Hello,

We make plug-in arrester modules and need the half that stays in the panel: a DIN rail base for a four-pole surge protector on 277/480 V, 60 Hz systems. Panel builders wire it once; afterwards only modules are changed. We expect to sell 50,000 a year.

It snaps onto a 35 x 7.5 mm rail (EN 60715) on a mounting plate and fills a four-module space to DIN 43880: 72 mm wide, with nothing more than 44 mm in front of the rail's face. Along the wires it may take 110 mm, everything included. It should come off with a screwdriver at 30 N or less; the release must stand 50 N.

Three lines and neutral arrive on one side, ground on the other, in wires of 1.5 to 35 mm². Installers tighten to 4 N m and lean on the screwdriver with 100 N. Between poles at the wire terminals we need 9.5 mm through air and 12.7 mm over surfaces. With modules in, it is IP20. Plastic that holds live parts must meet UL 94 V-0.

Three modules connect the lines to neutral, the fourth connects neutral to ground. The base carries no load current, only 8/20 µs surges: 20 kA nominal, 40 kA maximum. The modules break any fault current up to 200 kA.

Our modules sit at 18 mm pitch. Each has two blades 6 x 1.5 mm, 11 mm long and 35.6 mm apart, and spring catches at both ends, 22 to 24 mm above its underside. A keyed coding pin, 14 mm long, stands 4.4 mm off the middle. Line and neutral modules must not make contact in each other's slots.

5.5 mm off the middle, on the other side, a sound module has a flat spot that can hold down 10 N. In a tripped module it opens 4 mm deep. One changeover contact, 250 V and 0.5 A, must report any tripped or missing module, and its wires must unplug.

Regards

---

**What the brief turns into**

- Surge: 40 kA of 8/20 µs is about 22,000 A²s. In 12 mm² of copper that is a rise of about 1 K, so contacts and joints are the problem, not heat.
- Screwdriver: the terminals must lie outside the 45 mm bay, at 34.6 mm from the middle. A push of 100 N there tips the base about the rail's edge at 17.5 mm, and the far lip must hold 100 x 17.1 / 34.5 = 50 N.
- Status: a sound module holds its sensing part down for years, and one released part must overcome the whole linkage.

**1. One housing for four poles, split into carrier and cover**

Four single-pole bodies side by side would reuse one tool, but neutral and the status linkage would then cross three pairs of walls, with joints in the surge path. I take one carrier that holds the live and moving parts and one cover with the module bay. The inner parts go in from above, except the latch, which slides in from below. The body is 90 x 72 mm and ends 42.8 mm in front of the rail.

**2. Neutral crosses under the bay on edge**

Neutral must link three sockets on one side to a terminal on the other. A separate jumper would add joints that carry 20 kA, so the bar is one piece of copper. Between a cover screw's boss and the next pin guide there is a gap of about 3.6 mm. A flat strip 6 mm wide does not pass; the same strip on edge, 2 mm thick, does. Its 12 mm² is the narrowest copper in the surge path; the other strips are 7 x 2 mm.

**3. Sockets that a surge does not blow open**

Each socket has two bronze leaves, 0.7 mm thick and 8.4 mm wide, with a throat of 0.8 mm. The 1.5 mm blade moves each leaf by 0.35 mm, which gives about 35 N. Stress at the root is 35 x 8.2 / (8.4 x 0.7² / 6) = 420 MPa.

Current that narrows into a contact point pushes it open with 10⁻⁷ x I² x ln(R/a), with the logarithm between about 2.6 and 4.4. An undivided leaf carries 10 kA of a 20 kA surge and is lifted with 26 to 44 N, which may exceed its spring. Two slits make three fingers of 3.3 kA each and cut this to a third, 9 to 15 N. A single slit would leave 13 to 22 N, which is enough at 20 kA but not at 40 kA. The sockets are resistance welded to the copper, so no solder lies in the path.

**4. Terminals for 1.5 to 35 mm²**

A screw that presses straight on the wire cuts fine strands. Here the M6 screw stands on the fixed strip and draws up a steel cage that squeezes the wire from below. The cage opens to 8.4 mm and closes fully. At 4 N m the clamp force is about 4 / (0.175 x 0.006) = 3.8 kN. The cage's roof is lapped to give 3.2 mm of thread, at a shear of 3,800 / (π x 5.35 x 3.2) = 71 MPa. A tongue under the cage shuts the entry as it rises, so that no wire can be pushed in beneath it.

Under the wire, a 3 mm bar of tempered steel lies on the cage's floor and spares it most of the bending. The bar slides in from the front until its two ears stand in notches of the cage's sides, and the carrier keeps them there.

Two neighbouring cages are only 6 mm apart. Walls of the cover therefore reach down between them to 0.2 mm above the carrier's floor.

**5. One switch watches four modules**

Four switches in series would need a board along the whole bay, among live sockets. Instead, a sprung pin in each slot pushes one common slide by a 25° ramp: 3.3 mm of pin gives 3.3 x tan 25° = 1.5 mm of slide. With all pins down, a light spring moves the slide onto a single microswitch under one shoulder.

The pin spring, at 1.23 N/mm, gives 3.8 N when up and 7.9 N when flush. The slide spring gives 1.5 N; with friction of 0.3, a pin needs about 2.5 N to drive it back (estimated).

**6. Keeping wrong modules out**

An octagonal insert in each seat has a keyhole for the module's coding pin. It is turned by 90° in the neutral slot. The hole goes right through and takes all 14 mm, so a wrong module stops with its 11 mm blades 3 mm above the seat.

**7. Holding the rail**

Three fixed hooks take one lip, and a sprung latch takes the other. An arm moulded onto the carrier would save two pieces, but it would stay strained for life and relax. The separate acetal latch has a steel spring and a 15° wedge that takes up play. On the rail it is pressed in with 13 N. A lift of 50 N pushes it back with 50 x tan 15° = 13 N before friction, so friction provides the margin.

**Making, at 50,000 a year**

- Cover (PA6 V0) and carrier (PA6-GF30 V0): injection moulded. The cover's outer faces are parallel and have windows, so four slides form them. The bay walls lean back near the rim so that the core can form the catch openings from below.
- Pins and inserts (PA6 V0), slide (PBT-GF30 V0), latch (acetal): injection moulded.
- Strips, neutral bar (copper) and sockets (phosphor bronze): cut and folded from strip, tinned after welding.
- Cages: folded from 1.6 mm steel, tapped, case hardened, zinc plated.
- Clamp bars: blanked and coined from 3 mm steel, hardened and tempered, zinc plated.
- Terminal screws: cold headed, thread rolled, hardened, zinc plated.
- Springs: coiled stainless wire. Board: FR4 with three tracks.
- Bought: microswitch, three-pole 3.81 mm header and plug, four 2.2 x 8 mm thread-forming screws.

**Assembly**

1. Weld sockets to strips and neutral bar; tin them.
2. Slide the latch with its spring into the carrier until it snaps.
3. Solder switch and header to the board; set it on its pegs.
4. Slip cages over the strips, slide a bar into each, start the screws, lay in the five sets.
5. Fit pin springs and pins, then the slide with its spring. Moulded keepers hold them.
6. Snap on the cover, which catches at four side windows and under each terminal. Drive four screws.
7. Snap in the inserts, push on the plug, test continuity, insulation and each slot's signal.

**Check against the brief**

- Width 72 mm: met. In front of the rail 44 mm: met, 42.8.
- Length 110 mm: met, 97.2 with the plug and 97.5 with the latch drawn.
- Release at 30 N: to be tested. The spring gives 20 N at full travel; friction comes on top.
- Release stands 50 N: met, about 32 MPa in the end bar of the latch's eye and 12 MPa on the carrier's stops.
- 100 N on a screwdriver: to be tested, because the wedge relies on friction and the copper strip, held 6.2 mm behind the screw, bends with 100 x 6.2 / (7 x 2² / 6) = 133 MPa. Soft copper may yield at that, so the strip must be ordered half hard.
- 1.5 to 35 mm²: met at the small end, where the cage closes fully; 35 mm² is to be tested with coarse strands, because the entry of 8 x 8 mm is hardly larger than a stranded wire of that size. A fine-stranded one may be 9.2 mm thick and does not fit: entry and cage must grow, unless the buyer can do without it.
- 4 N m: not shown yet, and to be tested. Thread shear is low, but a thin, hard wire in the middle would bend the cage's bare floor, which joins the sides over 8.6 mm, with 3,800 x 8.8 / 8 / (8.6 x 1.6² / 6) = 1,140 MPa, so the floor might take a set in spite of its hardened case. The 3 mm bar takes this load. Even with loose ends it bends with only 3,800 x 8.8 / 4 / (8.6 x 3² / 6) = 650 MPa, against a yield point of about 900 MPa. Its ends press on the floor 0.9 mm from the sides, which leaves 3,800 / 2 x 0.9 / (8.6 x 1.6² / 6) = 470 MPa there, while DC01 is delivered with a yield point of 280 MPa at most, and case hardening may not raise that enough in its core. A stronger steel or a thicker floor must be worked out, and also the carrier's 1.4 mm tube, which keeps the cage from turning with some 4,000 / 11 = 360 N.
- 9.5 and 12.7 mm between terminals: met; the way out of one entry and into the next is about 20 mm. Under the bay, the neutral bar passes 4 mm from the third line's socket and 3.6 mm from the ground socket and relies on moulded barriers, to be proved by a voltage test.
- IP20: to be tested. Live metal lies 5.4 mm behind the entry, which leaves the test finger about 1 mm.
- V-0 around live parts: met by the moulded materials, provided that their grades are listed for the thinnest walls; the switch, header and plug are ordered to the same class.
- 20 kA: met by calculation if the fingers share the current evenly, 35 N against at most 15 N. 40 kA: met by calculation on the same condition, but not by the spring alone, and to be tested; the lifting force grows to 35 to 59 N, more than the spring gives, and only the pull between the two leaves, which carry current the same way, makes up for it. Over 8 mm of leaf, some 5 mm apart, that pull is 2 x 10⁻⁷ x 20,000² x 8 / 5 = 128 N, of which about a third, 43 N, reaches the contact (estimated). That makes 35 + 43 = 78 N against 59 N. With a single slit the lift could reach 88 N, which is too much.
- 200 kA fault current: open. The base carries what a module lets through before it breaks the fault; the buyer must give that peak and its A²s, so that contacts and copper can be worked out.
- Rail and module fit: met, recess 35.4 mm, slots at 18 mm pitch, sockets 35.6 mm apart, catch openings 21.8 to 24.5 mm above the seat.
- Wrong modules: 3 mm clear, but to be tested with a hard push, because the key in the insert's hole that stops them is only 0.8 mm wide.
- 10 N on the module: met, 7.9 N.
- Status contact: rating met by the bought parts; function to be tested. The slide reaches the switch by an arm 24 mm long. With all play taken up, a single raised pin only just frees the button, so the slide needs more travel, from a ramp of more than 25°.
- Plug-off signal wires: met.

design.py (build123d, millimetres) builds the pieces and their assembly, and ends with product, the parts list, where each made piece names the folder of its shop programs. Its other words: bodies: what moves as one, the first standing still; joins: how the copies of a body hold; joints: a tree, each at 0 in the pose drawn; after: joints that move first; stops: copies that meet at the end of a range; couples: gears, screws, belts and cables; followers: pushed along until they touch; springs: their two ends; order: each copy with the way it comes from, and how far; show: about six seconds of the product at work; prop: only held or worked on; yearly: how many are made in a year; spec: the ratings, loads, sizes and flows of such a product; tools: tool points with their payload; harnesses: wires and cables with their ends, holds and runs, cut to length. Part 1 of 2:

FILE: design.py
"""Four-pole DIN rail base for plug-in surge arresters, 277/480 V, 3+1 circuit, with a remote status contact."""
import math

from build123d import *


DRAFT = 0.6
PLAY, SLACK = 0.2, 0.3
PITCH = 18
SLOTS = [(k - 1.5) * PITCH for k in range(4)]  # L1, L2, L3, N
GAPS = [y + PITCH / 2 for y in SLOTS[:3]]
SIDES = (-1, 1)
TERMINALS = [(-1, y) for y in SLOTS] + [(1, SLOTS[3])]  # three lines, neutral, ground

# Cover
HALF_L, HALF_W, WALL = 45, 2 * PITCH, 1.2
HEEL_X, END_LOW, END_HIGH = 20, 4, 44
CROWN = [(41.5, 47.6), (32, 49), (22.8, 49.3)]
BAY_SWEEP = [(22, 36.5), (20.5, 23)]
BAY_Z, SEAT_Z, DECK = 21.5, 23.5, 1.3
BAY_X, SEAT_HALF, RIM_R = 22.5, 7.6, 1
BAY_T, HOLLOW_X = 1.1, 24.5
GUIDE_X, GUIDE_T, GUIDE_Z = 20.5, 1.2, 45
CATCH_W, SILL_Z = 9, 45.3
CATCH_X, LEAN_Z = BAY_X + BAY_T + 0.3, 44  # the rim leans back so that the core reaches under it
SOCKET_X, WINDOW = 17.8, (3.2, 7.6)
TERMINAL_X, DRIVER_D, BLANK_D, LABEL_STEP = 34.6, 7, 8, 0.3
ENTRY, ENTRY_Z, FUNNEL = 8, 17.4, 0.6
END_BARB = (4.6, 2.6)
SNAP_X, SNAP_Z, SNAP = 31, 10.7, (2.2, 3)
CODE_Y, CODE_AF, CODE_BORE, KEY_Y, KEY = 4.4, 4.5, 2.6, 1.1, (0.8, 1.4)
CODE_H, SLEEVE_D, SLEEVE_BORE, SLEEVE_L = 1.8, 5.3, 4.1, 3.2
CLIP_X, CLIP_W, BARB_X, BARB_H = (1.35, 1.95), 1.2, 2.45, 1.3
FIX_X, FIX_D, FIX_HEAD, FIX_SUNK = 5.1, 2.2, 3.8, 0.3
FIX_L, FIX_PILOT, PILOT_L, BOSS_D, BOSS_Z, BOSS_CORING = 8, 1.9, 7.5, 4.4, 21.6, 6
TOP, INNER_L, INNER_W, DECK_Z, UNDER_Z = CROWN[2][1], HALF_L - WALL, HALF_W - WALL, BAY_Z - DECK, SEAT_Z - DECK
CODE_Z = SEAT_Z - CODE_H

# Carrier, with the foot for an EN 60715 rail 35 x 7.5
RAIL_Z, RAIL_HALF, RAIL_SLOT, HOOK_X, HOOK_Z = 6.5, 17.7, 1.1, 15.4, 3.8
FLOOR_Z, CARRIER_L, CARRIER_W, RIM_X = 8, 43.6, 34.6, 43.1
HOOK_Y, HOOK_L, HOOK_FLARE, RIM_Z, POCKET_Z, TUBE_Z = 31.1, 5, 12, 14, 20, 27
POCKET_T, TUBE_T, RIB_T, CORING_HALF = 1.3, 1.4, 1.2, 8.3
KEEPER_T, KEEPER_W, KEEPER_H, KEEPER_REACH, SHUT_OFF = 1.1, 2, 1.4, 0.75, 2.5
BULGE_X, BULGE_Z = 40.3, 1.7

# Current paths
STRIP_T, STRIP_W, STRIP_R, JAW_Z, LEG_X, FOOT_X = 2, 7, 1.6, 21.2, 23.4, 12.8
BRIDGE_Y, BRIDGE_H = GAPS[2] + 0.2, 6  # 12 mm2, with 5.5 of air to the nearest cover screw
LEAF_T, LEAF_W, LEAF_R, LEAF_LEAN, LEAF_FLARE = 0.7, 8.4, 1.4, 21, 40
LEAF_BASE, LEAF_L, LIP_L = 7.6, 9.2, 2.3  # throat 0.8: each leaf presses a blade 1.5 thick with 35 N
SLIT_W, SLIT_Z, LEAF_STOP, WINDOW_Z = 0.8, 3.8, 2.95, 21.3
CAGE_X, CAGE_W, CAGE_T, CAGE_R, LAP_GAP = (-6, 5), 8.8, 1.6, 0.8, 0.05
BAR_T = 3  # the bar under the wire; a thin, hard wire would bend the cage's bare floor
RIDGE, GUARD_H = (1.9, 3, 0.3), 7
OPENING, FERRULE = 8.4, 3.6
COLLAR_D, COLLAR_X = 7.4, 50.3
SCREW_D, SCREW_P, SCREW_L, HEAD_D, HEAD_H = 6, 1, 17, 10, 3.6
SLOT_W, SLOT_H, CROSS, CROSS_H, THREAD_L = 1.4, 1.6, 5, 2.6, 15.7
CAGE_H, CAGE_ROOF, GUARD_X = OPENING + STRIP_T + SLACK, 2 * CAGE_T + LAP_GAP, CAGE_X[1] - CAGE_T - CAGE_R
GUARD_WELL_Z = JAW_Z - OPENING - GUARD_H - PLAY
SOCKET_Z, SCREW_Z = FLOOR_Z + STRIP_T, JAW_Z + STRIP_T
BRIDGE_Z = SOCKET_Z + STRIP_R

# Remote status
TIP_Y, TIP, TIP_Z = -5.5, (2.8, 1.4), 26.8
PIN_Y, PIN_W, PIN_BORE, PIN_TRAVEL, RAMP_Z, RAMP = -6.3, 5.2, 3.3, 3.5, 17.3, 25
BUMP, BUMP_Z = (0.7, 1.6), 16.5
PIN_MIDDLE = PIN_Y + PIN_W / 2
PIN_SEAT, PIN_CORING, PIN_CORING_Y = 17.8, 2, PIN_MIDDLE - 0.6
SLIDE_X, SLIDE_W, SLIDE_Z, SLIDE_T, SLIDE_TRAVEL = 9.2, 3.4, 17.9, 2.1, 1.5
ARM_W, FINGER_HEEL, FINGER_RIB_X, ROD, POST_Y = 4, 0.4, 3.6, 1.6, 33.2
SPINE_END, SLIDE_TOP = SLOTS[3] + FINGER_HEEL, SLIDE_Z + SLIDE_T
BOARD_Z, BOARD_T, BOARD_X, BOARD_Y = 10, 1.6, (25, 43.3), (-33.3, -3.5)
PEGS, PEG_D, PEG_HOLE = [(27.5, -30.5), (27.5, -15)], 1.8, 2.1
LEAD_X, LEAD, LEAD_D = 35.6, 0.8, 1.2
SWITCH, SWITCH_P, BUTTON_X, BUTTON_H = (12.8, 6.5, 5.8), 5.08, -2.5, 1
SWITCH_Y = -ARM_W / 2 - SLIDE_TRAVEL  # the slide comes to rest on the switch, before the pins are fully down
PLUG_Y, PLUG_P, PLUG, PLUG_WIRE_Z = -27.6, 3.81, (8.6, 12.4, 9.6), 3.8
PLUG_X = CARRIER_L + PLUG[0]
PLUG_SCREW_X, PLUG_SCREW_D = PLUG_X - 4.3, 2.6
SIGNAL_POLES, SIGNAL_COLLAR = (PLUG_Y - PLUG_P, PLUG_Y + PLUG_P), (3.5, 5.5)
SIGNAL_FERRULE = (1.5, 7)
HEADER, NOSE = (9.2, 11.6, 7.5), (6.3, 10.3, 5.8)
HEADER_LEADS = [(LEAD_X, PLUG_Y + k * PLUG_P) for k in (-1, 0, 1)]
SWITCH_LEADS = [(LEAD_X + k * SWITCH_P, SWITCH_Y - SWITCH[1] - 1.5) for k in (-1, 0, 1)]

# Rail latch
LATCH_X, LATCH_END, LATCH_HALF, FLANGE_HALF, LATCH_TRAVEL = 15.1, 49.5, 4.5, 6.3, 3
LATCH_LOW, LATCH_Z, LATCH_SEAT, LATCH_POST, LATCH_STOP = 0.3, 3.7, 19.5, (34.5, 36.5), 41
NOSE_Z, WEDGE, THROAT_X, BEVEL_X = 5.15, 15, 16.9, 19.2  # a rail in the wedge holds the latch 0.9 off its stop, with 13 N
PAWL, PAWL_H, LATCH_BED = (7, 2.6), 0.8, 2.6
LIPS, LIP_W = (27.5, 35.5), 5

# Springs: wire, outer diameter, active coils, free and fitted length
PIN_SPRING = (0.4, 3, 10.5, 12.9, PIN_SEAT - FLOOR_Z)
SLIDE_SPRING = (0.28, 3, 14, 13.6, POST_Y - SPINE_END)
LATCH_SPRING = (0.6, 3.6, 13, 18.2, LATCH_POST[0] - LATCH_SEAT)

CUT = Mode.SUBTRACT
UP = (Align.CENTER, Align.CENTER, Align.MIN)
DOWN = (Align.CENTER, Align.CENTER, Align.MAX)


def tan(degrees):
    return math.tan(math.radians(degrees))


def span(middle, size):
    return middle - size / 2, middle + size / 2


def facing(side, y=0):
    """A place on the right (1), or turned to the left (-1)."""
    return Location((0, y, 0), (0, 0, 90 - 90 * side))


HERE = [Location()]
EACH_SLOT = [Pos(0, y) for y in SLOTS]
EACH_SOCKET = [facing(side, y) for side in SIDES for y in SLOTS]
EACH_TERMINAL = [facing(side, y) for side, y in TERMINALS]
EACH_LIP = [Pos(x, 0) * facing(side) for x in LIPS for side in SIDES]
PIN_KEEPERS = [facing(-1, y + PIN_MIDDLE) * Pos(PIN_W / 2 + BUMP[0] + PLAY, 0, BUMP_Z + PLAY) for y in SLOTS]
SLIDE_KEEPERS = [facing(-1, y - SEAT_HALF + DECK + PLAY + KEEPER_W / 2) * Pos(SLIDE_W / 2 + PLAY - SLIDE_X, 0, SLIDE_TOP + PLAY) for y in SLOTS[1::2]]
HOOK_TOP = [(-RAIL_HALF, RAIL_Z - RAIL_SLOT), (-HOOK_X, RAIL_Z - RAIL_SLOT - (RAIL_HALF - HOOK_X) * tan(HOOK_FLARE))]
TIP_HOLE = span(0, TIP[0] + 2 * PLAY), span(TIP_Y, TIP[1] + 2 * PLAY)
GUARD_WELL = (TERMINAL_X + GUARD_X + PLAY, TERMINAL_X + CAGE_X[1] + PLAY), span(0, CAGE_W - CAGE_R)
WELL_X, WELL_Y, WELL_Z = CARRIER_L - HEADER[0] - 0.1, span(PLUG_Y, HEADER[1] + PLAY), BOARD_Z - HEADER[2] - 0.1


def rib(xs, ys, root, tip, at=HERE, draft=DRAFT, mode=Mode.ADD, grow=0):
    """A drafted block at each of the places: xs by ys at its root, narrower at its tip."""
    length, width, height = abs(xs[1] - xs[0]) + grow, abs(ys[1] - ys[0]) + grow, abs(tip - root)
    lean, foot = height * tan(draft), Location((sum(xs) / 2, sum(ys) / 2, root), (90 if tip > root else -90, 0, 0))
    with Locations(*[place * foot for place in at]):
        Wedge(length, height, width, lean, lean, length - lean, width - lean, align=(Align.CENTER, Align.MIN, Align.CENTER), mode=mode)


def pocket(xs, ys, floor, mouth, at=HERE, draft=DRAFT, mode=CUT):
    """A drafted hollow: xs by ys at its floor, wider at its mouth."""
    rib(xs, ys, mouth, floor, at, draft, mode, 2 * abs(mouth - floor) * tan(draft))


def block(xs, ys, zs, at=HERE, mode=Mode.ADD):
    rib(xs, ys, *zs, at, 0, mode)


def prism(points, ys, at=HERE, mode=Mode.ADD):
    """An outline of (x, z) points that runs from one y to the other."""
    with BuildSketch(*[place * Plane.XZ.offset(-sum(ys) / 2).location for place in at]) as outline:
        Polygon(*points, align=None)
    extrude(outline.sketch, abs(ys[1] - ys[0]) / 2, both=True, mode=mode)


def folded(plane, points, thickness, radius, width):
    """A strip folded along the corners of its middle line."""
    with BuildSketch(plane) as section:
        with BuildLine():
            FilletPolyline(*points, radius=radius + thickness / 2)
        trace(line_width=thickness)
    extrude(section.sketch, width / 2, both=True)


def cover_inside():
    with BuildPart() as inside:
        rib(span(0, 2 * INNER_L), span(0, 2 * INNER_W), END_LOW, TOP)
        block(span(0, 2 * INNER_L), span(0, 2 * INNER_W), (-1, END_LOW))
        with BuildSketch(Plane.XZ):
            with BuildLine():
                roof = ThreePointArc((CROWN[0][0] - 0.9, CROWN[0][1] - WALL), (CROWN[1][0], CROWN[1][1] - DECK), (BAY_X + BAY_T + 0.28, TOP - DECK))
                Polyline(roof @ 1, (BAY_X + BAY_T, DECK_Z), (0, DECK_Z), (0, -1), (HALF_L, -1), (HALF_L, END_HIGH - 2), roof @ 0)
            make_face()
            mirror(about=Plane.YZ)
        extrude(amount=HALF_W, both=True, mode=Mode.INTERSECT)
        prism([(BAY_X + BAY_T, LEAN_Z - 0.3), (CATCH_X + 1.5, TOP - DECK), (CATCH_X + 1.5, TOP), (BAY_X, TOP)], span(0, PITCH - CATCH_W),
              [facing(side, y) for side in SIDES for y in (-HALF_W, *GAPS, HALF_W)], CUT)  # the wall leans with the rim between the notches
        # Walls between the poles; two shorter ones hold the board and the slide's arm down
        walls = [facing(-1, y) for y in GAPS] + [facing(1, GAPS[2])]
        for at, foot in ((walls, FLOOR_Z + PLAY), ([facing(1, GAPS[0])], BOARD_Z + BOARD_T + SLACK), ([facing(1, GAPS[1])], DECK_Z)):
            rib((BAY_X, HALF_L), span(0, 1.7), TOP, foot, at, mode=CUT)
        pocket(span(0, 2 * HOLLOW_X + 1), span(0, 3 * PITCH), DECK_Z, 0, mode=Mode.ADD)
        block(span(0, 2 * HOLLOW_X), span(0, 2 * (SEAT_HALF - DECK)), (DECK_Z, UNDER_Z), EACH_SLOT)
        block(span(0, PIN_W + 4 * PLAY), span(PIN_MIDDLE, PIN_W + 4 * PLAY), (DECK_Z, UNDER_Z), EACH_SLOT)  # room for the pin to rise
        pocket(*TIP_HOLE, UNDER_Z + 0.25, UNDER_Z, EACH_SLOT, 45, Mode.ADD)  # lead-in for its tip
        # Rings that keep the screws in; ribs that hold down the strips' feet, the neutral bar and the slide's fingers
        with Locations(*[place * Pos(TERMINAL_X, 0, SCREW_Z + SCREW_L + HEAD_H + PLAY) for place in EACH_TERMINAL]):
            Cone(HEAD_D / 2 - PLAY, HEAD_D / 2 - 0.1, HEAD_H + 2, align=UP, mode=CUT)
        rib((FOOT_X, FOOT_X + 1.4), span(0, STRIP_W - 1), UNDER_Z, SOCKET_Z + 0.1, EACH_TERMINAL, mode=CUT)
        for y, foot in ((GAPS[0], SOCKET_Z), (BRIDGE_Y, BRIDGE_Z + BRIDGE_H)):
            rib(span(SOCKET_X, 4), span(y, 1.3), DECK_Z, foot + PLAY, mode=CUT)
        block(span(FINGER_RIB_X, 0.9), span(0, 2 * SEAT_HALF), (DECK_Z, UNDER_Z), EACH_SLOT, CUT)
        for side in SIDES:  # barriers between the bridge and the sockets of the third line and the ground
            rib(span(side * SOCKET_X, 10), span(BRIDGE_Y + side * STRIP_T, RIB_T), UNDER_Z, BRIDGE_Z + BRIDGE_H / 2, mode=CUT)
        # Collars of the blade windows, which stop the leaves from being bent too far
        block(span(SOCKET_X, 2 * LEAF_STOP + 2), span(0, 2 * SEAT_HALF), (DECK_Z, UNDER_Z), EACH_SOCKET, CUT)
        block(span(SOCKET_X, 2 * LEAF_STOP), span(0, LEAF_W + 2 * SLACK + PLAY), (DECK_Z, WINDOW_Z), EACH_SOCKET)
        # Seats of the screw bosses, with a sleeve for each coding insert
        block((0, FIX_X + BOSS_D / 2 + 0.8), (CODE_Y - BOSS_D / 2 - 0.8, SEAT_HALF), (BOSS_Z, UNDER_Z), EACH_SLOT, CUT)
        with Locations(*[(0, y + CODE_Y, UNDER_Z) for y in SLOTS]):
            Cylinder(CODE_AF / 2 + 1.1, UNDER_Z - DECK_Z, align=DOWN, mode=CUT)
            Cylinder(SLEEVE_D / 2, UNDER_Z - CODE_Z + SLEEVE_L, align=DOWN, mode=CUT)
        with Locations(*[(FIX_X, y + CODE_Y, DECK_Z) for y in SLOTS]):
            Cylinder((BOSS_D + SLACK) / 2, BOSS_Z - DECK_Z, align=UP)
    return inside.part


def module_seat():
    top = TOP - DECK - 0.1
    with BuildPart() as seat:
        rib(span(0, 2 * CATCH_X + 2), span(0, 2 * SEAT_HALF), BAY_Z, top)
        pocket(span(0, 2 * HALF_L), span(0, 2 * (SEAT_HALF - GUIDE_T)), SEAT_Z, TOP + 1)
        mouth = [(GUIDE_X, BAY_Z), (GUIDE_X + 0.25, GUIDE_Z), (CATCH_X + PLAY, top)]
        prism(mouth + [(-x, z) for x, z in mouth[::-1]], span(0, PITCH), mode=CUT)
        with BuildSketch(Plane.YZ):
            with Locations((0, SEAT_Z - 1.5)):
                RectangleRounded(2 * SEAT_HALF - 0.1, 3, 0.7)
        extrude(amount=BAY_X, both=True)
    return seat.part


def catch_notches():
    """Each catch of a module snaps over a sloping sill and under the roof."""
    pocket((GUIDE_X, CATCH_X), span(0, CATCH_W), SILL_Z, TOP, EACH_SOCKET, SHUT_OFF)
    prism([(BAY_X, SILL_Z - 1.4), (CATCH_X - 0.5, SILL_Z), (BAY_X, SILL_Z)], span(0, CATCH_W), EACH_SOCKET, CUT)


def make_cover():
    with BuildPart() as cover:
        with BuildSketch(Plane.XZ) as side:
            with BuildLine():
                Polyline((0, BAY_Z), (0, RAIL_Z + PLAY), (HEEL_X, RAIL_Z + PLAY), (HEEL_X + 0.1, 0), (HALF_L, END_LOW), (HALF_L, END_HIGH + 1), CROWN[0])
                ThreePointArc(*CROWN)
                flank = ThreePointArc(CROWN[2], *BAY_SWEEP)
                corner = TangentArc(flank @ 1, (BAY_SWEEP[1][0] - 1.7, BAY_Z), tangent=flank % 1)
                Line(corner @ 1, (0, BAY_Z))
            make_face()
            fillet(side.vertices().sort_by(Axis.Y)[-1], RIM_R)
            mirror(about=Plane.YZ)
        extrude(amount=HALF_W, both=True)
        rims = cover.faces().filter_by(Axis.Y).edges().filter_by_position(Axis.Z, FLOOR_Z, TOP)
        fillet(rims, 0.5)
        with BuildSketch(Plane.XZ):  # the rim of the bay, between the side walls
            with BuildLine():
                lean = Polyline((0, TOP + 0.1), (0, LEAN_Z), (BAY_X, LEAN_Z), (CATCH_X + PLAY, TOP - DECK))
                lip = TangentArc(lean @ 1, (CATCH_X + 1.7, TOP + 0.1), tangent=lean % 1)
                Line(lip @ 1, lean @ 0)
            make_face()
            mirror(about=Plane.YZ)
        extrude(amount=SLOTS[3] + SEAT_HALF - GUIDE_T / 2, both=True, mode=CUT)
        # Each slot: a raised seat and a pair of guide ribs on each wall
        with Locations(*EACH_SLOT):
            add(module_seat())
        pocket(span(0, 2 * BAY_X), span(0, 2 * (SEAT_HALF - GUIDE_T)), SEAT_Z, TOP + 1, EACH_SLOT)
        catch_notches()
        add(cover_inside(), mode=CUT)
        # Windows for the module's blades; holes for its status pin, coding insert and screw
        pocket(span(SOCKET_X, WINDOW[0]), span(0, WINDOW[1]), WINDOW_Z, SEAT_Z, EACH_SOCKET)
        pocket(span(SOCKET_X, WINDOW[0]), span(0, WINDOW[1]), SEAT_Z - 0.6, SEAT_Z, EACH_SOCKET, 45)
        block(*TIP_HOLE, (DECK_Z, SEAT_Z), EACH_SLOT, CUT)
        with BuildSketch(Plane.XY.offset(SEAT_Z)):
            with Locations(*[(0, y + CODE_Y) for y in SLOTS]):
                RegularPolygon(CODE_AF / 2, 8, major_radius=False, rotation=22.5)
        extrude(amount=-CODE_H, mode=CUT)
        with Locations(*[(0, y + CODE_Y, SEAT_Z) for y in SLOTS]):
            Hole(SLEEVE_BORE / 2, CODE_H + SLEEVE_L)
        with Locations(*[(FIX_X, y + CODE_Y, SEAT_Z) for y in SLOTS]):
            CounterSinkHole(FIX_D / 2 + 0.1, FIX_HEAD / 2 + FIX_SUNK, SEAT_Z - BOSS_Z, 90)
        # Shoulders: screwdriver holes, one blanked, and the step for the terminal label
        with Locations(*[place * Pos(TERMINAL_X, 0, CROWN[0][1]) for place in EACH_TERMINAL]):
            Cone(DRIVER_D / 2 + 0.1, DRIVER_D / 2, 8, align=DOWN, mode=CUT)
            Cone(DRIVER_D / 2, DRIVER_D / 2 + 0.9, 2, align=UP, mode=CUT)
        with Locations(Location((TERMINAL_X, SLOTS[2], CROWN[1][1] - 0.5), (0, 6, 0))):
            Cone(BLANK_D / 2, BLANK_D / 2 + 0.2, 1, align=UP, mode=CUT)
        with BuildSketch(Plane.XZ):
            with BuildLine():
                bed = SagittaArc((HALF_L + 0.1, END_HIGH - 0.1), (CROWN[0][0] - 0.2, CROWN[0][1] - LABEL_STEP), -0.4)
                Polyline(bed @ 1, (CROWN[0][0] - 0.3, TOP), (HALF_L + 0.1, TOP), bed @ 0)
            make_face()
            mirror(about=Plane.YZ)
        extrude(amount=HALF_W, both=True, mode=CUT)
        # Wire entries with their funnels, and a snap window under each
        mouths = [place * Pos(HALF_L, 0, ENTRY_Z) * Rot(0, 90, 0) for place in EACH_TERMINAL]
        block(span(0, ENTRY), span(0, ENTRY), (-2, 0), mouths, CUT)
        pocket(span(0, ENTRY), span(0, ENTRY), -FUNNEL, 0, mouths, 45)
        block(span(HALF_L, 4), span(0, END_BARB[0] + 2 * SLACK), (FLOOR_Z - PLAY, FLOOR_Z + END_BARB[1]), EACH_TERMINAL, CUT)
        # Snap windows of the sides, with broken edges
        windows = [Pos(x * SNAP_X, y * HALF_W, SNAP_Z + SNAP[1] / 2) * Rot(-90 * y, 0, 0) for x in SIDES for y in SIDES]
        block(span(0, SNAP[0]), span(0, SNAP[1]), (-2, 0), windows, CUT)
        pocket(span(0, SNAP[0]), span(0, SNAP[1]), -PLAY, 0, windows, 45)
        pocket(span(HALF_L, 4), span(PLUG_Y, PLUG[1] + 2 * PLAY), BOARD_Z, 0)
    return cover.part


def keeper_windows():
    """The room under each keeper's barb goes through the floor."""
    for places in (PIN_KEEPERS, SLIDE_KEEPERS):
        pocket((-KEEPER_REACH - PLAY, 0), span(0, KEEPER_W + PLAY), 0, RAIL_Z - places[0].position.Z, places, SHUT_OFF)


def make_carrier():
    heel = (CARRIER_L - 0.1, END_LOW - PLAY)
    cage_x, cage_w = (TERMINAL_X + CAGE_X[0] - PLAY, TERMINAL_X + CAGE_X[1] + PLAY), CAGE_W + 2 * CAGE_T + 2 * PLAY
    bar_x, socket_w, toe = span(SOCKET_X, STRIP_W + SLACK), LEAF_W + SLACK, FOOT_X - SLACK / 2
    back, front, mouth, sill = cage_x[0] - TUBE_T, cage_x[1] + TUBE_T, CARRIER_L - PLAY, ENTRY_Z - ENTRY / 2 - PLAY
    rim_y, skirt_y, guide_y = CARRIER_W - 1.1, CARRIER_W - 1.3, FLANGE_HALF + PLAY
    with BuildPart() as carrier:
        # Floor, rail recess, fixed hooks that flare so that the base swings off, and the bulge under the signal header
        prism([(-CARRIER_L, FLOOR_Z), (-heel[0], heel[1]), (-HEEL_X, 0), (-RAIL_HALF - 0.1, 0), (-RAIL_HALF, RAIL_Z), (RAIL_HALF, RAIL_Z),
               (RAIL_HALF, RAIL_Z - RAIL_SLOT), (RAIL_HALF + 1.2, 0.5), (HEEL_X, 0), heel, (CARRIER_L, FLOOR_Z)], span(0, 2 * CARRIER_W))
        prism([(WELL_X - 1.3, 2), (WELL_X + 1, 0), (BULGE_X, 0), (heel[0], BULGE_Z), heel, (WELL_X - 1.3, heel[1])], (-CARRIER_W, WELL_Y[1] + 2))
        with BuildSketch(*[Plane.XZ.offset(k * HOOK_Y) for k in (-1, 0, 1)]):
            with BuildLine():
                nose = Polyline((-RAIL_HALF - 1, 0), (-RAIL_HALF - 1, RAIL_Z - RAIL_SLOT), *HOOK_TOP, (-HOOK_X, HOOK_Z))
                SagittaArc(nose @ 1, nose @ 0, 0.8)
            make_face()
        extrude(amount=HOOK_L / 2, both=True)
        pocket((-RAIL_HALF, -HOOK_X), span(0, HOOK_L), RAIL_Z - RAIL_SLOT, FLOOR_Z, draft=3)  # window over the middle hook
        for y in SLOTS:  # coring of the feet
            pocket((-HALF_L, -RAIL_HALF - 1.6), (max(y - CORING_HALF, -skirt_y), min(y + CORING_HALF, skirt_y)), RAIL_Z, -0.1)
        for x, ys in ((WELL_X - 1.3, (-skirt_y, WELL_Y[1] + 2)), (HALF_L, (WELL_Y[1] + 1.3, -guide_y - 1.5)), (HALF_L, (guide_y + 1.5, skirt_y))):
            pocket((HEEL_X + PLAY, x), ys, RAIL_Z, -0.1)
        # Latch channel with its lips, outer stops and spring post
        pocket((RAIL_HALF - 1, HALF_L), span(0, 2 * guide_y), RAIL_Z, -0.1)
        block(span(0, LIP_W), (LATCH_HALF + PLAY, guide_y + RIB_T), (LATCH_Z - 1.5, LATCH_Z), EACH_LIP)
        pocket(span(0, LIP_W), (LATCH_HALF + PLAY, guide_y), LATCH_Z, FLOOR_Z, EACH_LIP, 3)
        for side in SIDES:
            block((LATCH_STOP, RIM_X), (side * (LATCH_HALF + PLAY), side * (guide_y + RIB_T)), (LATCH_Z + PLAY, RAIL_Z))
        block(LATCH_POST, span(0, 3.2), (LATCH_Z + 0.1, RAIL_Z))
        # Rims with the barbs for the cover
        rib(span(0, 2 * RIM_X), (rim_y, CARRIER_W), FLOOR_Z, RIM_Z, [facing(side) for side in SIDES])
        with BuildSketch(*[Plane.YZ.offset(side * SNAP_X) for side in SIDES]):
            Polygon(*[(CARRIER_W + y, SNAP_Z + z) for y, z in ((-0.3, PLAY), (0.7, PLAY), (0.7, 0.8), (-0.3, SNAP[1]))], align=None)
            mirror(about=Plane.YZ)
        extrude(amount=SNAP[0] / 2 - SLACK, both=True)
        # Each terminal: a tube for the cage, cheeks that lead the wire in, a pocket for strip and socket, and a well for the guard
        rib((back, front), span(0, cage_w + 2 * TUBE_T), FLOOR_Z, TUBE_Z, EACH_TERMINAL)
        rib((front - 1, mouth), span(0, ENTRY + 2 * PLAY + 2 * TUBE_T), FLOOR_Z, SCREW_Z, EACH_TERMINAL)
        rib((toe - POCKET_T, back + 1), span(0, socket_w + 2 * POCKET_T), FLOOR_Z, POCKET_Z, EACH_TERMINAL)
        rib(*GUARD_WELL, RAIL_Z, GUARD_WELL_Z - RIB_T, EACH_TERMINAL, grow=2 * RIB_T)
        for xs, width, floor in ((cage_x, cage_w, FLOOR_Z), ((toe, back), socket_w, FLOOR_Z), ((back - 1, TERMINAL_X), STRIP_W + SLACK, JAW_Z),
                                 ((TERMINAL_X, CARRIER_L), ENTRY + 2 * PLAY, sill), ((front - PLAY, mouth - 1.1), ENTRY, FLOOR_Z)):
            pocket(xs, span(0, width), floor, TUBE_Z, EACH_TERMINAL)
        block(*GUARD_WELL, (GUARD_WELL_Z, FLOOR_Z), EACH_TERMINAL, CUT)
        rib((LEG_X + STRIP_T + PLAY, back + 1), span(0, RIB_T), FLOOR_Z, JAW_Z - STRIP_R, EACH_TERMINAL)
        rib((back + 0.5, TERMINAL_X + GUARD_X), span(0, RIB_T), FLOOR_Z, JAW_Z - OPENING - BAR_T - CAGE_T,
            [place * Pos(0, side * (CAGE_W / 2 - CAGE_T)) for place in EACH_TERMINAL for side in SIDES])  # the open cage stands on these
        prism([(mouth - 0.3, FLOOR_Z), (INNER_L + 0.6, FLOOR_Z), (INNER_L + 0.6, FLOOR_Z + 0.6), (mouth - 0.3, FLOOR_Z + END_BARB[1])],
              span(0, END_BARB[0]), EACH_TERMINAL)  # holds the shoulder down when a screw is backed against it
        # Pin guides and screw bosses
        rib(span(0, PIN_W + SLACK), span(PIN_MIDDLE, PIN_W + SLACK), FLOOR_Z, RAMP_Z, EACH_SLOT, grow=2 * RIB_T)
        for xs, ys in ((span(0, PIN_W + SLACK), span(PIN_MIDDLE, PIN_W + SLACK)), (span(0, 2.4), (PIN_MIDDLE, 1)), ((-PIN_W, 0), span(PIN_MIDDLE, KEEPER_W + 2))):
            pocket(xs, ys, FLOOR_Z, SLIDE_Z, EACH_SLOT)
        with Locations(*[(0, y + PIN_MIDDLE, FLOOR_Z) for y in SLOTS]):
            Cone(1.05, 0.8, 1.5, align=UP)
        with Locations(*[(FIX_X, y + CODE_Y, BOSS_Z) for y in SLOTS]):
            Cone(BOSS_D / 2 + 0.14, BOSS_D / 2, BOSS_Z - FLOOR_Z, align=DOWN)
            Cylinder(FIX_PILOT / 2, PILOT_L, align=DOWN, mode=CUT)
            with Locations((0, 0, RAIL_Z - BOSS_Z)):
                Cone(1.2, 1.1, BOSS_CORING, align=UP, mode=CUT)
        # Springy keepers hold the pins and the slide in until the cover is on
        for places in (PIN_KEEPERS, SLIDE_KEEPERS):
            root = FLOOR_Z - places[0].position.Z
            prism([(0, root), (KEEPER_T - root * tan(SHUT_OFF), root), (KEEPER_T - 0.1, KEEPER_H), (0, KEEPER_H), (-KEEPER_REACH, 0.3), (-KEEPER_REACH, 0)],
                  span(0, KEEPER_W), places)
        keeper_windows()
        # Trough of the neutral bar, with notches for its bridge and the slide's arm
        trough = SLOTS[0] - socket_w / 2
        rib(bar_x, (trough, BRIDGE_Y - SLACK), FLOOR_Z, POCKET_Z, grow=2 * POCKET_T)
        pocket(bar_x, (trough, BRIDGE_Y + STRIP_T), FLOOR_Z, POCKET_Z)
        pocket((SLIDE_X, SOCKET_X), span(BRIDGE_Y, STRIP_T + SLACK), BRIDGE_Z, POCKET_Z)
        pocket(span(-LEG_X - STRIP_T / 2, STRIP_T + SLACK), (BRIDGE_Y, SLOTS[3]), BRIDGE_Z, POCKET_Z)
        block(span(SOCKET_X, 12), (SWITCH_Y - SLACK, ARM_W / 2 + 2 * SLACK), (SLIDE_Z - 0.1, POCKET_Z), mode=CUT)
        # The slide runs on stepped ribs, between them and the screw bosses; its spring bears on a post
        steps = [Pos(0, y + CODE_Y) for y in SLOTS[::2]]
        rib((FIX_X + BOSS_D / 2 - SLACK, bar_x[0] - 0.5), span(0, RIB_T), FLOOR_Z, SLIDE_Z - 0.1, steps)
        rib((SLIDE_X + SLIDE_W / 2, bar_x[0] - 0.5), span(0, RIB_T), FLOOR_Z, POCKET_Z, steps)
        for x, top in ((SLIDE_X, SLIDE_Z - 0.1), (SLIDE_X + SLIDE_W / 2, POCKET_Z)):
            rib((x, toe - 0.5), span(SLOTS[3] - 2, RIB_T), FLOOR_Z, top)
        rib((FIX_X, SLIDE_X + SLIDE_W / 2), (POST_Y - 0.1, POST_Y + RIB_T), FLOOR_Z, POCKET_Z)
        # Well of the header, ledges and pegs of the board
        pocket((WELL_X, HALF_L), WELL_Y, WELL_Z, RIM_Z)
        block((WELL_X, BOARD_X[1]), span(0, RIB_T), (FLOOR_Z, BOARD_Z), [Pos(0, WELL_Y[1] + 0.8), Pos(0, -guide_y - 1.5)])
        with Locations(*[(x, y, FLOOR_Z) for x, y in PEGS]):
            Cylinder(1.6, BOARD_Z - FLOOR_Z, align=UP)
            Cylinder(PEG_D / 2, BOARD_Z + BOARD_T + 0.6 - FLOOR_Z, align=UP)
    return carrier.part


def make_coding_insert():
    """The keyhole goes right through and takes a pin 14 long: a wrong module stops with its blades clear of the sockets."""
    catch = -SLEEVE_L - PLAY
    with BuildPart() as insert:
        with BuildSketch():
            RegularPolygon((CODE_AF - 0.1) / 2, 8, major_radius=False, rotation=22.5)
        extrude(amount=CODE_H)
        with BuildSketch():
            Circle(CODE_BORE / 2)
            with Locations((0, KEY_Y)):  # the key, whose angle tells the voltage
                RectangleRounded(*KEY, 0.2, mode=CUT)
        extrude(amount=CODE_H, mode=CUT)
        # Two legs snap under the cover's sleeve
        prism([(CLIP_X[0], 0), (CLIP_X[1], 0), (CLIP_X[1], catch), (BARB_X, catch), (CLIP_X[1], catch - BARB_H), (CLIP_X[0], catch - BARB_H)],
              span(0, CLIP_W), [facing(side) for side in SIDES])
    return insert.part


def make_cover_screw():
    with BuildPart() as screw:
        Cone(FIX_D / 2, FIX_HEAD / 2, (FIX_HEAD - FIX_D) / 2, align=DOWN)
        Cylinder(FIX_D / 2, FIX_L, align=DOWN)
        with BuildSketch():  # T6 recess
            Circle(0.65)
            with PolarLocations(0.65, 6):
                Circle(0.22)
        extrude(amount=-0.7, mode=CUT)
    return screw.part


def ramp_y(z):
    """Where the ramp of a raised pin lies at height z, from the middle of its slot."""
    return PIN_Y + PIN_W - 0.1 - (z - RAMP_Z) * tan(RAMP)


def make_status_pin():
    foot = FLOOR_Z + PIN_TRAVEL
    with BuildPart() as pin:
        rib(span(0, PIN_W), span(PIN_MIDDLE, PIN_W), foot, UNDER_Z)  # hollow body with a ramp
        with BuildSketch(Plane.YZ):
            Polygon((ramp_y(foot), foot), (PITCH, UNDER_Z), (ramp_y(UNDER_Z), UNDER_Z), align=None)
        extrude(amount=PIN_W, both=True, mode=CUT)
        rib((-PIN_W / 2 - BUMP[0], 0), span(PIN_MIDDLE, BUMP[1]), foot, BUMP_Z)  # snaps under its keeper
        with Locations((0, PIN_MIDDLE, foot)):
            Cone(PIN_BORE / 2 + 0.06, PIN_BORE / 2, PIN_SEAT - foot, align=UP, mode=CUT)
        with Locations((0, PIN_CORING_Y, PIN_SEAT)):
            Cone(0.75, 0.65, PIN_CORING, align=UP, mode=CUT)
        rib(span(0, TIP[0]), span(TIP_Y, TIP[1]), UNDER_Z - 1, TIP_Z)
        fillet(pin.faces().sort_by(Axis.Z)[-1].edges(), 0.3)
    return pin.part


def make_signal_slide():
    zs, paddle = (SLIDE_Z, SLIDE_TOP), span(LEAD_X + BUTTON_X, 4)
    with BuildPart() as slide:
        block(span(SLIDE_X, SLIDE_W), (SLOTS[0] + ramp_y(SLIDE_TOP), SPINE_END), zs)
        block((SLIDE_X, paddle[1] + 0.5), span(0, ARM_W), zs)
        rib(paddle, (-ARM_W / 2, 0), SLIDE_Z, BOARD_Z + BOARD_T + 1.5)
        with BuildSketch(Plane.YZ.offset(-2)):  # a finger for each pin's ramp
            with Locations(*[(y, 0) for y in SLOTS]):
                Polygon((ramp_y(SLIDE_Z), SLIDE_Z), (FINGER_HEEL, SLIDE_Z), (FINGER_HEEL, SLIDE_TOP), (ramp_y(SLIDE_TOP), SLIDE_TOP), align=None)
        extrude(amount=SLIDE_X + 2)
        block(span(SLIDE_X, ROD), (SPINE_END, POST_Y - 2 * SLACK), (SLIDE_TOP - ROD, SLIDE_TOP))  # rod through the spring
    return slide.part


def make_rail_latch():
    top, shoulder, channel = RAIL_Z - PLAY, INNER_L - LATCH_TRAVEL - 0.5, span(0, LATCH_SPRING[1] + 0.4)
    tip, root = LATCH_POST[1], LATCH_POST[1] + PAWL[0]
    with BuildPart() as latch:
        rib((LATCH_X, LATCH_END), span(0, 2 * LATCH_HALF), LATCH_Z, LATCH_LOW)
        rib((LATCH_X, shoulder), span(0, 2 * LATCH_HALF), LATCH_Z, top)
        rib((LATCH_SEAT + 1, LATCH_STOP - LATCH_TRAVEL), span(0, 2 * FLANGE_HALF), LATCH_Z, LATCH_Z + 1.5)
        # The nose: a lead-in below, and above a wedge that draws the rail's lip against the floor
        prism([(LATCH_X, NOSE_Z - SLACK), (LATCH_X, LATCH_LOW), (BEVEL_X, LATCH_LOW)], span(0, PITCH), mode=CUT)
        prism([(LATCH_X, NOSE_Z), (THROAT_X, NOSE_Z + (THROAT_X - LATCH_X) * tan(WEDGE)), (THROAT_X, top), (LATCH_X, top)], span(0, PITCH), mode=CUT)
        pocket((LATCH_SEAT, root), channel, LATCH_BED, top)
        # A pawl snaps behind the carrier's post and is the inner stop
        pocket((tip - 1, root), channel, LATCH_BED, LATCH_LOW)
        prism([(root + 0.5, LATCH_BED), (root + 0.5, LATCH_Z), (tip + PAWL[0] / 2, LATCH_Z), (tip + 0.5, LATCH_Z + PAWL_H), (tip, LATCH_Z + PAWL_H), (tip, LATCH_BED)],
              span(0, PAWL[1]))
        pocket((HALF_L + 0.8, HALF_L + 2.5), span(0, 5.8), LATCH_LOW, LATCH_Z)  # screwdriver eye
    return latch.part


def strip_line():
    x, low, high = LEG_X + STRIP_T / 2, FLOOR_Z + STRIP_T / 2, JAW_Z + STRIP_T / 2
    return [(FOOT_X, low), (x, low), (x, high), (TERMINAL_X + CAGE_X[1], high)]


def make_terminal_strip():
    with BuildPart() as strip:
        folded(Plane.XZ, strip_line(), STRIP_T, STRIP_R, STRIP_W)
    return strip.part


def make_neutral_bar():
    """One piece from the three return sockets, over the bridge, to the fourth socket and the neutral terminal."""
    low, leg = FLOOR_Z + STRIP_T / 2, -LEG_X - STRIP_T / 2
    with BuildPart() as bar:
        folded(Plane.YZ.offset(SOCKET_X), [(SLOTS[0] - LEAF_W / 2, low), (BRIDGE_Y, low), (BRIDGE_Y, BRIDGE_Z + BRIDGE_H)], STRIP_T, STRIP_R, STRIP_W)
        folded(Plane.XY.offset(BRIDGE_Z + BRIDGE_H / 2), [(SOCKET_X, BRIDGE_Y), (leg, BRIDGE_Y), (leg, SLOTS[3])], STRIP_T, STRIP_R, BRIDGE_H)
        folded(Plane.XZ.offset(-SLOTS[3]), [(-x, z) for x, z in strip_line()], STRIP_T, STRIP_R, STRIP_W)
    return bar.part


def socket_line():
    root = Vector(LEAF_BASE / 2, LEAF_T / 2)
    throat = root + Vector(0, LEAF_L).rotate(Axis.Z, LEAF_LEAN)
    lip = throat + Vector(0, LIP_L).rotate(Axis.Z, -LEAF_FLARE)
    return [(-p.X, p.Y) for p in (lip, throat, root)] + [(p.X, p.Y) for p in (root, throat, lip)]


def make_socket():
    with BuildPart() as socket:
        folded(Plane.XZ, socket_line(), LEAF_T, LEAF_R, LEAF_W)
        with BuildSketch(Plane.YZ):  # three equal fingers a leaf cut the force with which a surge lifts it to a third
            for y in span(0, (LEAF_W + SLIT_W) / 3):
                SlotCenterPoint((y, SLIT_Z + LEAF_L), (y, SLIT_Z), SLIT_W)
        extrude(amount=LEAF_BASE, both=True, mode=CUT)
    return socket.part


def cage_line():
    y, floor, roof = (CAGE_W + CAGE_T) / 2, -BAR_T - CAGE_T / 2, CAGE_H + CAGE_T / 2
    top = roof + CAGE_T + LAP_GAP
    return [(CAGE_W / 2 - CAGE_R + 0.1, roof), (-y, roof), (-y, floor), (y, floor), (y, top), (-y, top)]


def make_cage():
    """A folded box, tapped through both layers of its roof."""
    floor, guard = -BAR_T - CAGE_T / 2, CAGE_X[1] - CAGE_T / 2
    with BuildPart() as cage:
        folded(Plane.YZ.offset(sum(CAGE_X) / 2), cage_line(), CAGE_T, CAGE_R, CAGE_X[1] - CAGE_X[0])
        # The guard hangs from the floor and shuts the entry under the rising cage; beside it are the notches for the bar's ears
        block((GUARD_X, CAGE_X[1]), span(0, PITCH), (-BAR_T - CAGE_T, PLAY), mode=CUT)
        folded(Plane.XZ, [(0, floor), (guard, floor), (guard, -GUARD_H)], CAGE_T, CAGE_R, CAGE_W - 2 * CAGE_R)

        with Locations((0, 0, CAGE_H)):
            Cylinder(SCREW_D / 2, CAGE_ROOF, align=UP, mode=CUT)
    return cage.part


def make_clamp_bar():
    """It lies on the cage's floor; its ears stand in the notches of the sides, and the carrier's tube keeps them there."""
    with BuildPart() as bar:
        block(CAGE_X, span(0, CAGE_W - PLAY), (-BAR_T, 0))
        chamfer(bar.edges().filter_by(Axis.X).group_by(Axis.Z)[0], CAGE_R)  # clears the cage's folds
        block((GUARD_X + 0.1, CAGE_X[1]), span(0, CAGE_W + 2 * CAGE_T), (-BAR_T, 0))
        pocket(span(0, RIDGE[0]), span(0, RIDGE[1]), RIDGE[2], 0, draft=45, mode=Mode.ADD)  # a coined ridge under the screw bites the wire
    return bar.part


def make_terminal_screw():
    with BuildPart() as screw:
        Cylinder(SCREW_D / 2, SCREW_L, align=UP)
        with Locations((0, 0, SCREW_L)):
            Cylinder(HEAD_D / 2, HEAD_H, align=UP)
        chamfer(screw.edges().sort_by(Axis.Z)[0], 0.5)
        fillet(screw.edges().sort_by(Axis.Z)[-1], 0.3)
        with Locations((0, 0, SCREW_L + HEAD_H)):  # slot and size 2 cross recess
            Box(HEAD_D, SLOT_W, SLOT_H, align=DOWN, mode=CUT)
            Box(CROSS, SLOT_W, CROSS_H, align=DOWN, mode=CUT)
            Box(SLOT_W, CROSS, CROSS_H, align=DOWN, mode=CUT)
    return screw.part


def coil(wire, outer, coils, free, fitted):
    with BuildPart() as spring:
        Cylinder(outer / 2, fitted, align=UP)
        Cylinder(outer / 2 - wire, fitted, align=UP, mode=CUT)
    return spring.part


def make_pin_spring():
    return coil(*PIN_SPRING)


def make_slide_spring():
    return coil(*SLIDE_SPRING)


def make_latch_spring():
    return coil(*LATCH_SPRING)


def make_signal_board():
    with BuildPart() as board:
        block(BOARD_X, BOARD_Y, (0, BOARD_T))
        with Locations(*PEGS):
            Hole(PEG_HOLE / 2)
        with Locations(*HEADER_LEADS, *SWITCH_LEADS):
            Hole(LEAD_D / 2)
    return board.part


def make_microswitch():
    leads, middle = [Pos(*lead) for lead in SWITCH_LEADS], SWITCH[2] / 2
    with BuildPart() as switch:
        block(span(LEAD_X, SWITCH[0]), (SWITCH_Y - SWITCH[1], SWITCH_Y), (0, SWITCH[2]))
        block(span(0, LEAD), (-LEAD / 2, 2), span(middle, LEAD), leads)
        block(span(0, LEAD), span(0, LEAD), (-BOARD_T - 0.9, middle), leads)
        block(span(LEAD_X + BUTTON_X, 3), (SWITCH_Y - 2 - BUTTON_H, SWITCH_Y), span(middle, 3), mode=CUT)
    return switch.part


def make_switch_button():
    with BuildPart() as button:
        block(span(LEAD_X + BUTTON_X, 2.9), (SWITCH_Y - 2, SWITCH_Y + BUTTON_H), span(SWITCH[2] / 2, 2.9))
    return button.part


def make_header():
    leads, middle = [Pos(*lead) for lead in HEADER_LEADS], BOARD_Z - HEADER[2] / 2
    with BuildPart() as header:
        block((CARRIER_L - HEADER[0], CARRIER_L), span(PLUG_Y, HEADER[1]), span(middle, HEADER[2]))
        block((CARRIER_L - NOSE[0] - PLAY, CARRIER_L), span(PLUG_Y, NOSE[1] + 0.1), span(middle, NOSE[2] + 0.1), mode=CUT)
        block(span(CARRIER_L - 3, 2), span(PLUG_Y, 3), (0, middle), mode=CUT)
        block(span(0, LEAD), span(0, LEAD), (BOARD_Z, BOARD_Z + BOARD_T + 1.2), leads)
        block((0, NOSE[0]), span(0, LEAD), span(middle, LEAD), leads)
    return header.part


def make_signal_plug():
    poles, middle, top = [Pos(0, y) for _, y in HEADER_LEADS], BOARD_Z - HEADER[2] / 2, PLUG[2]
    step, chin = PLUG_X - 1.8, middle - NOSE[2] / 2
    with BuildPart() as plug:
        prism([(CARRIER_L, 0.8), (CARRIER_L + 0.8, 0), (step, 0), (step, top), (CARRIER_L, top)], span(PLUG_Y, PLUG[1]))
        prism([(step, 0), (PLUG_X, 0), (PLUG_X, 6.2), (PLUG_X - 0.7, top), (step, top)], span(PLUG_Y, PLUG[1] - 0.5))
        block((CARRIER_L - NOSE[0], CARRIER_L), span(PLUG_Y, NOSE[1]), span(middle, NOSE[2]))  # nose and detent
        prism([(CARRIER_L - 3.8, chin), (CARRIER_L - 2.05, chin - 0.45), (CARRIER_L - 2.05, chin)], span(PLUG_Y, 2.6))
        block((LEAD_X, CARRIER_L - 1), span(0, LEAD), span(middle, LEAD), poles, CUT)
        block((PLUG_X - 2, PLUG_X), span(0, 3), span(PLUG_WIRE_Z, 3.4), poles, CUT)
        block((PLUG_X - SIGNAL_FERRULE[1], PLUG_X), span(0, SIGNAL_FERRULE[0]), span(PLUG_WIRE_Z, SIGNAL_FERRULE[0]), poles, CUT)
        with Locations(*[pole * Pos(PLUG_SCREW_X, 0, top) for pole in poles]):
            Cylinder(PLUG_SCREW_D / 2, 2.5, align=DOWN, mode=CUT)
    return plug.part


def make_ferrule():
    with BuildPart() as ferrule:
        block((TERMINAL_X + CAGE_X[0] + 0.5, HALF_L), span(0, FERRULE), span(0, FERRULE))  # crimped square
        with BuildSketch():
            Polygon((HALF_L, 0), (HALF_L, 2.55), (HALF_L + 1.2, COLLAR_D / 2), (COLLAR_X, COLLAR_D / 2), (COLLAR_X, 0), align=None)
        revolve(axis=Axis.X)
        fillet(ferrule.faces().sort_by(Axis.X)[-1].edges(), 0.4)
    return ferrule.part


def make_signal_ferrule():
    with BuildPart() as ferrule:
        Cylinder(SIGNAL_COLLAR[0] / 2, SIGNAL_COLLAR[1], align=UP)
        Box(SIGNAL_FERRULE[0], SIGNAL_FERRULE[0], SIGNAL_FERRULE[1] - 0.5, align=DOWN)
    return ferrule.part

WIRED = 2
JAWS = [FERRULE + RIDGE[2] if k < WIRED else OPENING for k in range(5)]
LATCH_AXIS = RAIL_Z - PLAY - LATCH_SPRING[1] / 2
SLIDE_AXIS = SLIDE_TOP - ROD / 2
WIRE_Z = JAW_Z - FERRULE / 2

if __name__ == "__main__":
    insert, socket, strip, cage, clamp_bar = make_coding_insert(), make_socket(), make_terminal_strip(), make_cage(), make_clamp_bar()
    screw, cover_screw, pin, pin_spring, ferrule = make_terminal_screw(), make_cover_screw(), make_status_pin(), make_pin_spring(), make_ferrule()
    assembly = Compound(children=[
        Location() * make_carrier(),  # Carrier-1
        Location() * make_cover(),  # Cover-1
        *[Location((FIX_X, y + CODE_Y, SEAT_Z - FIX_SUNK)) * cover_screw for y in SLOTS],  # Cover screw
        *[Location((0, y + CODE_Y, CODE_Z)) * insert for y in SLOTS[:3]],  # Line coding insert
        Location((0, SLOTS[3] + CODE_Y, CODE_Z), (0, 0, 90)) * insert,  # Neutral coding insert-1
        *[place * strip for place in EACH_TERMINAL[:3] + EACH_TERMINAL[4:]],  # Terminal strip
        Location() * make_neutral_bar(),  # Neutral bar-1
        *[Location((side * SOCKET_X, y, SOCKET_Z)) * socket for side in SIDES for y in SLOTS],  # Socket contact
        *[place * Location((TERMINAL_X, 0, JAW_Z - jaw)) * cage for place, jaw in zip(EACH_TERMINAL, JAWS)],  # Terminal cage
        *[place * Location((TERMINAL_X, 0, JAW_Z - jaw)) * clamp_bar for place, jaw in zip(EACH_TERMINAL, JAWS)],  # Clamp bar
        *[place * Location((TERMINAL_X, 0, SCREW_Z)) * screw for place in EACH_TERMINAL],  # Terminal screw
        *[Location((0, y, 0)) * pin for y in SLOTS],  # Status pin
        *[Location((0, y + PIN_MIDDLE, FLOOR_Z)) * pin_spring for y in SLOTS],  # Pin spring
        Location() * make_signal_slide(),  # Signal slide-1
        Location((SLIDE_X, POST_Y, SLIDE_AXIS), (90, 0, 0)) * make_slide_spring(),  # Slide spring-1
        Location((0, 0, BOARD_Z)) * make_signal_board(),  # Signal board-1
        Location((0, 0, BOARD_Z + BOARD_T)) * make_microswitch(),  # Microswitch-1
        Location((0, 0, BOARD_Z + BOARD_T)) * make_switch_button(),  # Switch button-1
        Location() * make_header(),  # Header-1
        Location() * make_signal_plug(),  # Signal plug-1
        Location() * make_rail_latch(),  # Rail latch-1
        Location((LATCH_SEAT, 0, LATCH_AXIS), (0, 90, 0)) * make_latch_spring(),  # Latch spring-1
        *[place * Location((0, 0, WIRE_Z)) * ferrule for place in EACH_TERMINAL[:WIRED]],  # Ferrule
        *[Location((PLUG_X, y, PLUG_WIRE_Z), (0, 90, 0)) * make_signal_ferrule() for y in SIGNAL_POLES],  # Signal ferrule
    ])


def copies(name, numbers):
    return [f"{name}-{n}" for n in numbers]


def made(name, material, finish, **more):
    return {"folder": name, "material": material, "finish": finish, **more}


def terminal_set(n, conductor, sockets):
    return {"group": f"terminal {n}", "steps": [
        {"put": [conductor]},
        down(*copies("Socket contact", sockets), travel=20),
        {"put": [f"Terminal cage-{n}"], "from": [TERMINALS[n - 1][0], 0, 0], "travel": 15},
        {"put": [f"Clamp bar-{n}"], "from": [TERMINALS[n - 1][0], 0, 0], "travel": 15},
        down(f"Terminal screw-{n}", travel=20)]}


def down(*names, travel=30):
    return {"put": list(names), "from": [0, 0, 1], "travel": travel}


def stub(name, on, ferrule, start, tip, way, length, wire):
    ends = {"in": {"on": on, "drawn": ferrule, "by": "ferrule", "at": list(start), "out": [way[0], 0, 0]},
            "out": {"by": "open", "at": [tip[0], start[1], tip[1]], "out": [-way[0], 0, -way[1]]}}
    return {"name": name, "ends": ends, "runs": [["in", length, "out"]], "wires": [[name, "in.1", "out.1", wire, 0.5]]}


FOUR, FIVE = range(1, 5), range(1, 6)
CONDUCTORS = [("Terminal strip-1", [1]), ("Terminal strip-2", [2]), ("Terminal strip-3", [3]), ("Neutral bar-1", [4, 5, 6, 7]), ("Terminal strip-4", [8])]  # with their sockets
RED, GREY = "#d92b30 plastic", "#8e9094 plastic"
MICROSWITCH = "subminiature changeover microswitch 250 V 1 A, 0.7 N, right-angle pins, UL 94 V-0"
SEATED = TIP_Z - SEAT_Z  # a sound module holds its pin flush with the seat
ALL_SEATED = {f"pin {n}": SEATED for n in FOUR}
TURNS = 360 / SCREW_P

product = {
    "name": "DIN rail base for a four-pole plug-in surge protector",
    "yearly": 50000,
    "pieces": {
        "Carrier": made("carrier", "PA6-GF30 V0", RED),
        "Cover": made("cover", "PA6 V0", RED),
        "Cover screw": {"bought": "countersunk thread-forming screw for plastics 2.2 x 8, T6", "material": "steel", "finish": "zinc steel",
                        "threads": [{"male": True, "d": FIX_D, "pitch": -1, "from": [0, 0, -1], "to": [0, 0, -FIX_L]}]},
        "Line coding insert": made("coding_insert", "PA6 V0", GREY),
        "Neutral coding insert": made("coding_insert", "PA6 V0", "#303032 plastic"),
        "Terminal strip": made("terminal_strip", "copper ETP", "tin"),
        "Neutral bar": made("neutral_bar", "copper ETP", "tin"),
        "Socket contact": made("socket", "phosphor bronze", "tin"),
        "Terminal cage": made("cage", "steel DC01", "zinc steel",
                              threads=[{"male": False, "d": SCREW_D, "pitch": SCREW_P, "from": [0, 0, CAGE_H], "to": [0, 0, CAGE_H + CAGE_ROOF]}]),
        "Clamp bar": made("clamp_bar", "tempered steel 42CrMo4", "zinc steel"),
        "Terminal screw": made("terminal_screw", "bolt steel 23MnB4", "zinc steel",
                               threads=[{"male": True, "d": SCREW_D, "pitch": SCREW_P, "from": [0, 0, 0], "to": [0, 0, THREAD_L]}]),
        "Status pin": made("status_pin", "PA6 V0", GREY),
        "Pin spring": made("pin_spring", "stainless steel 304", "steel"),
        "Signal slide": made("signal_slide", "PBT-GF30 V0", GREY),
        "Slide spring": made("slide_spring", "stainless steel 304", "steel"),
        "Signal board": made("signal_board", "FR4", "green"),
        "Microswitch": {"bought": MICROSWITCH, "material": "plastic", "finish": "black plastic", "grams": 0.6},
        "Switch button": {"bought": MICROSWITCH, "material": "plastic", "finish": "white plastic", "grams": 0.05},
        "Header": {"bought": "pluggable terminal header 3.81, 3 poles, right-angle, reversed, 250 V 8 A, UL 94 V-0", "material": "plastic", "finish": GREY, "grams": 0.9},
        "Signal plug": {"bought": "pluggable screw terminal plug 3.81, 3 poles, 250 V 8 A, UL 94 V-0", "material": "plastic", "finish": GREY, "grams": 2.2},
        "Rail latch": made("rail_latch", "acetal (POM)", GREY),
        "Latch spring": made("latch_spring", "stainless steel 304", "steel"),
        "Ferrule": {"bought": "insulated wire-end ferrule 10 mm2", "material": "copper", "finish": "#3f9a5c plastic", "grams": 1.5, "prop": True},
        "Signal ferrule": {"bought": "insulated wire-end ferrule 1 mm2", "material": "copper", "finish": "#c4262b plastic", "grams": 0.2, "prop": True},
    },
    "bodies": {
        "base": ["Carrier-1"],
        **{f"pin {n}": [f"Status pin-{n}"] for n in FOUR},
        **{f"screw {n}": [f"Terminal screw-{n}"] for n in FIVE},
        **{f"cage {n}": [f"Terminal cage-{n}", f"Clamp bar-{n}"] for n in FIVE},
        "slide": ["Signal slide-1"], "button": ["Switch button-1"], "latch": ["Rail latch-1"],
    },
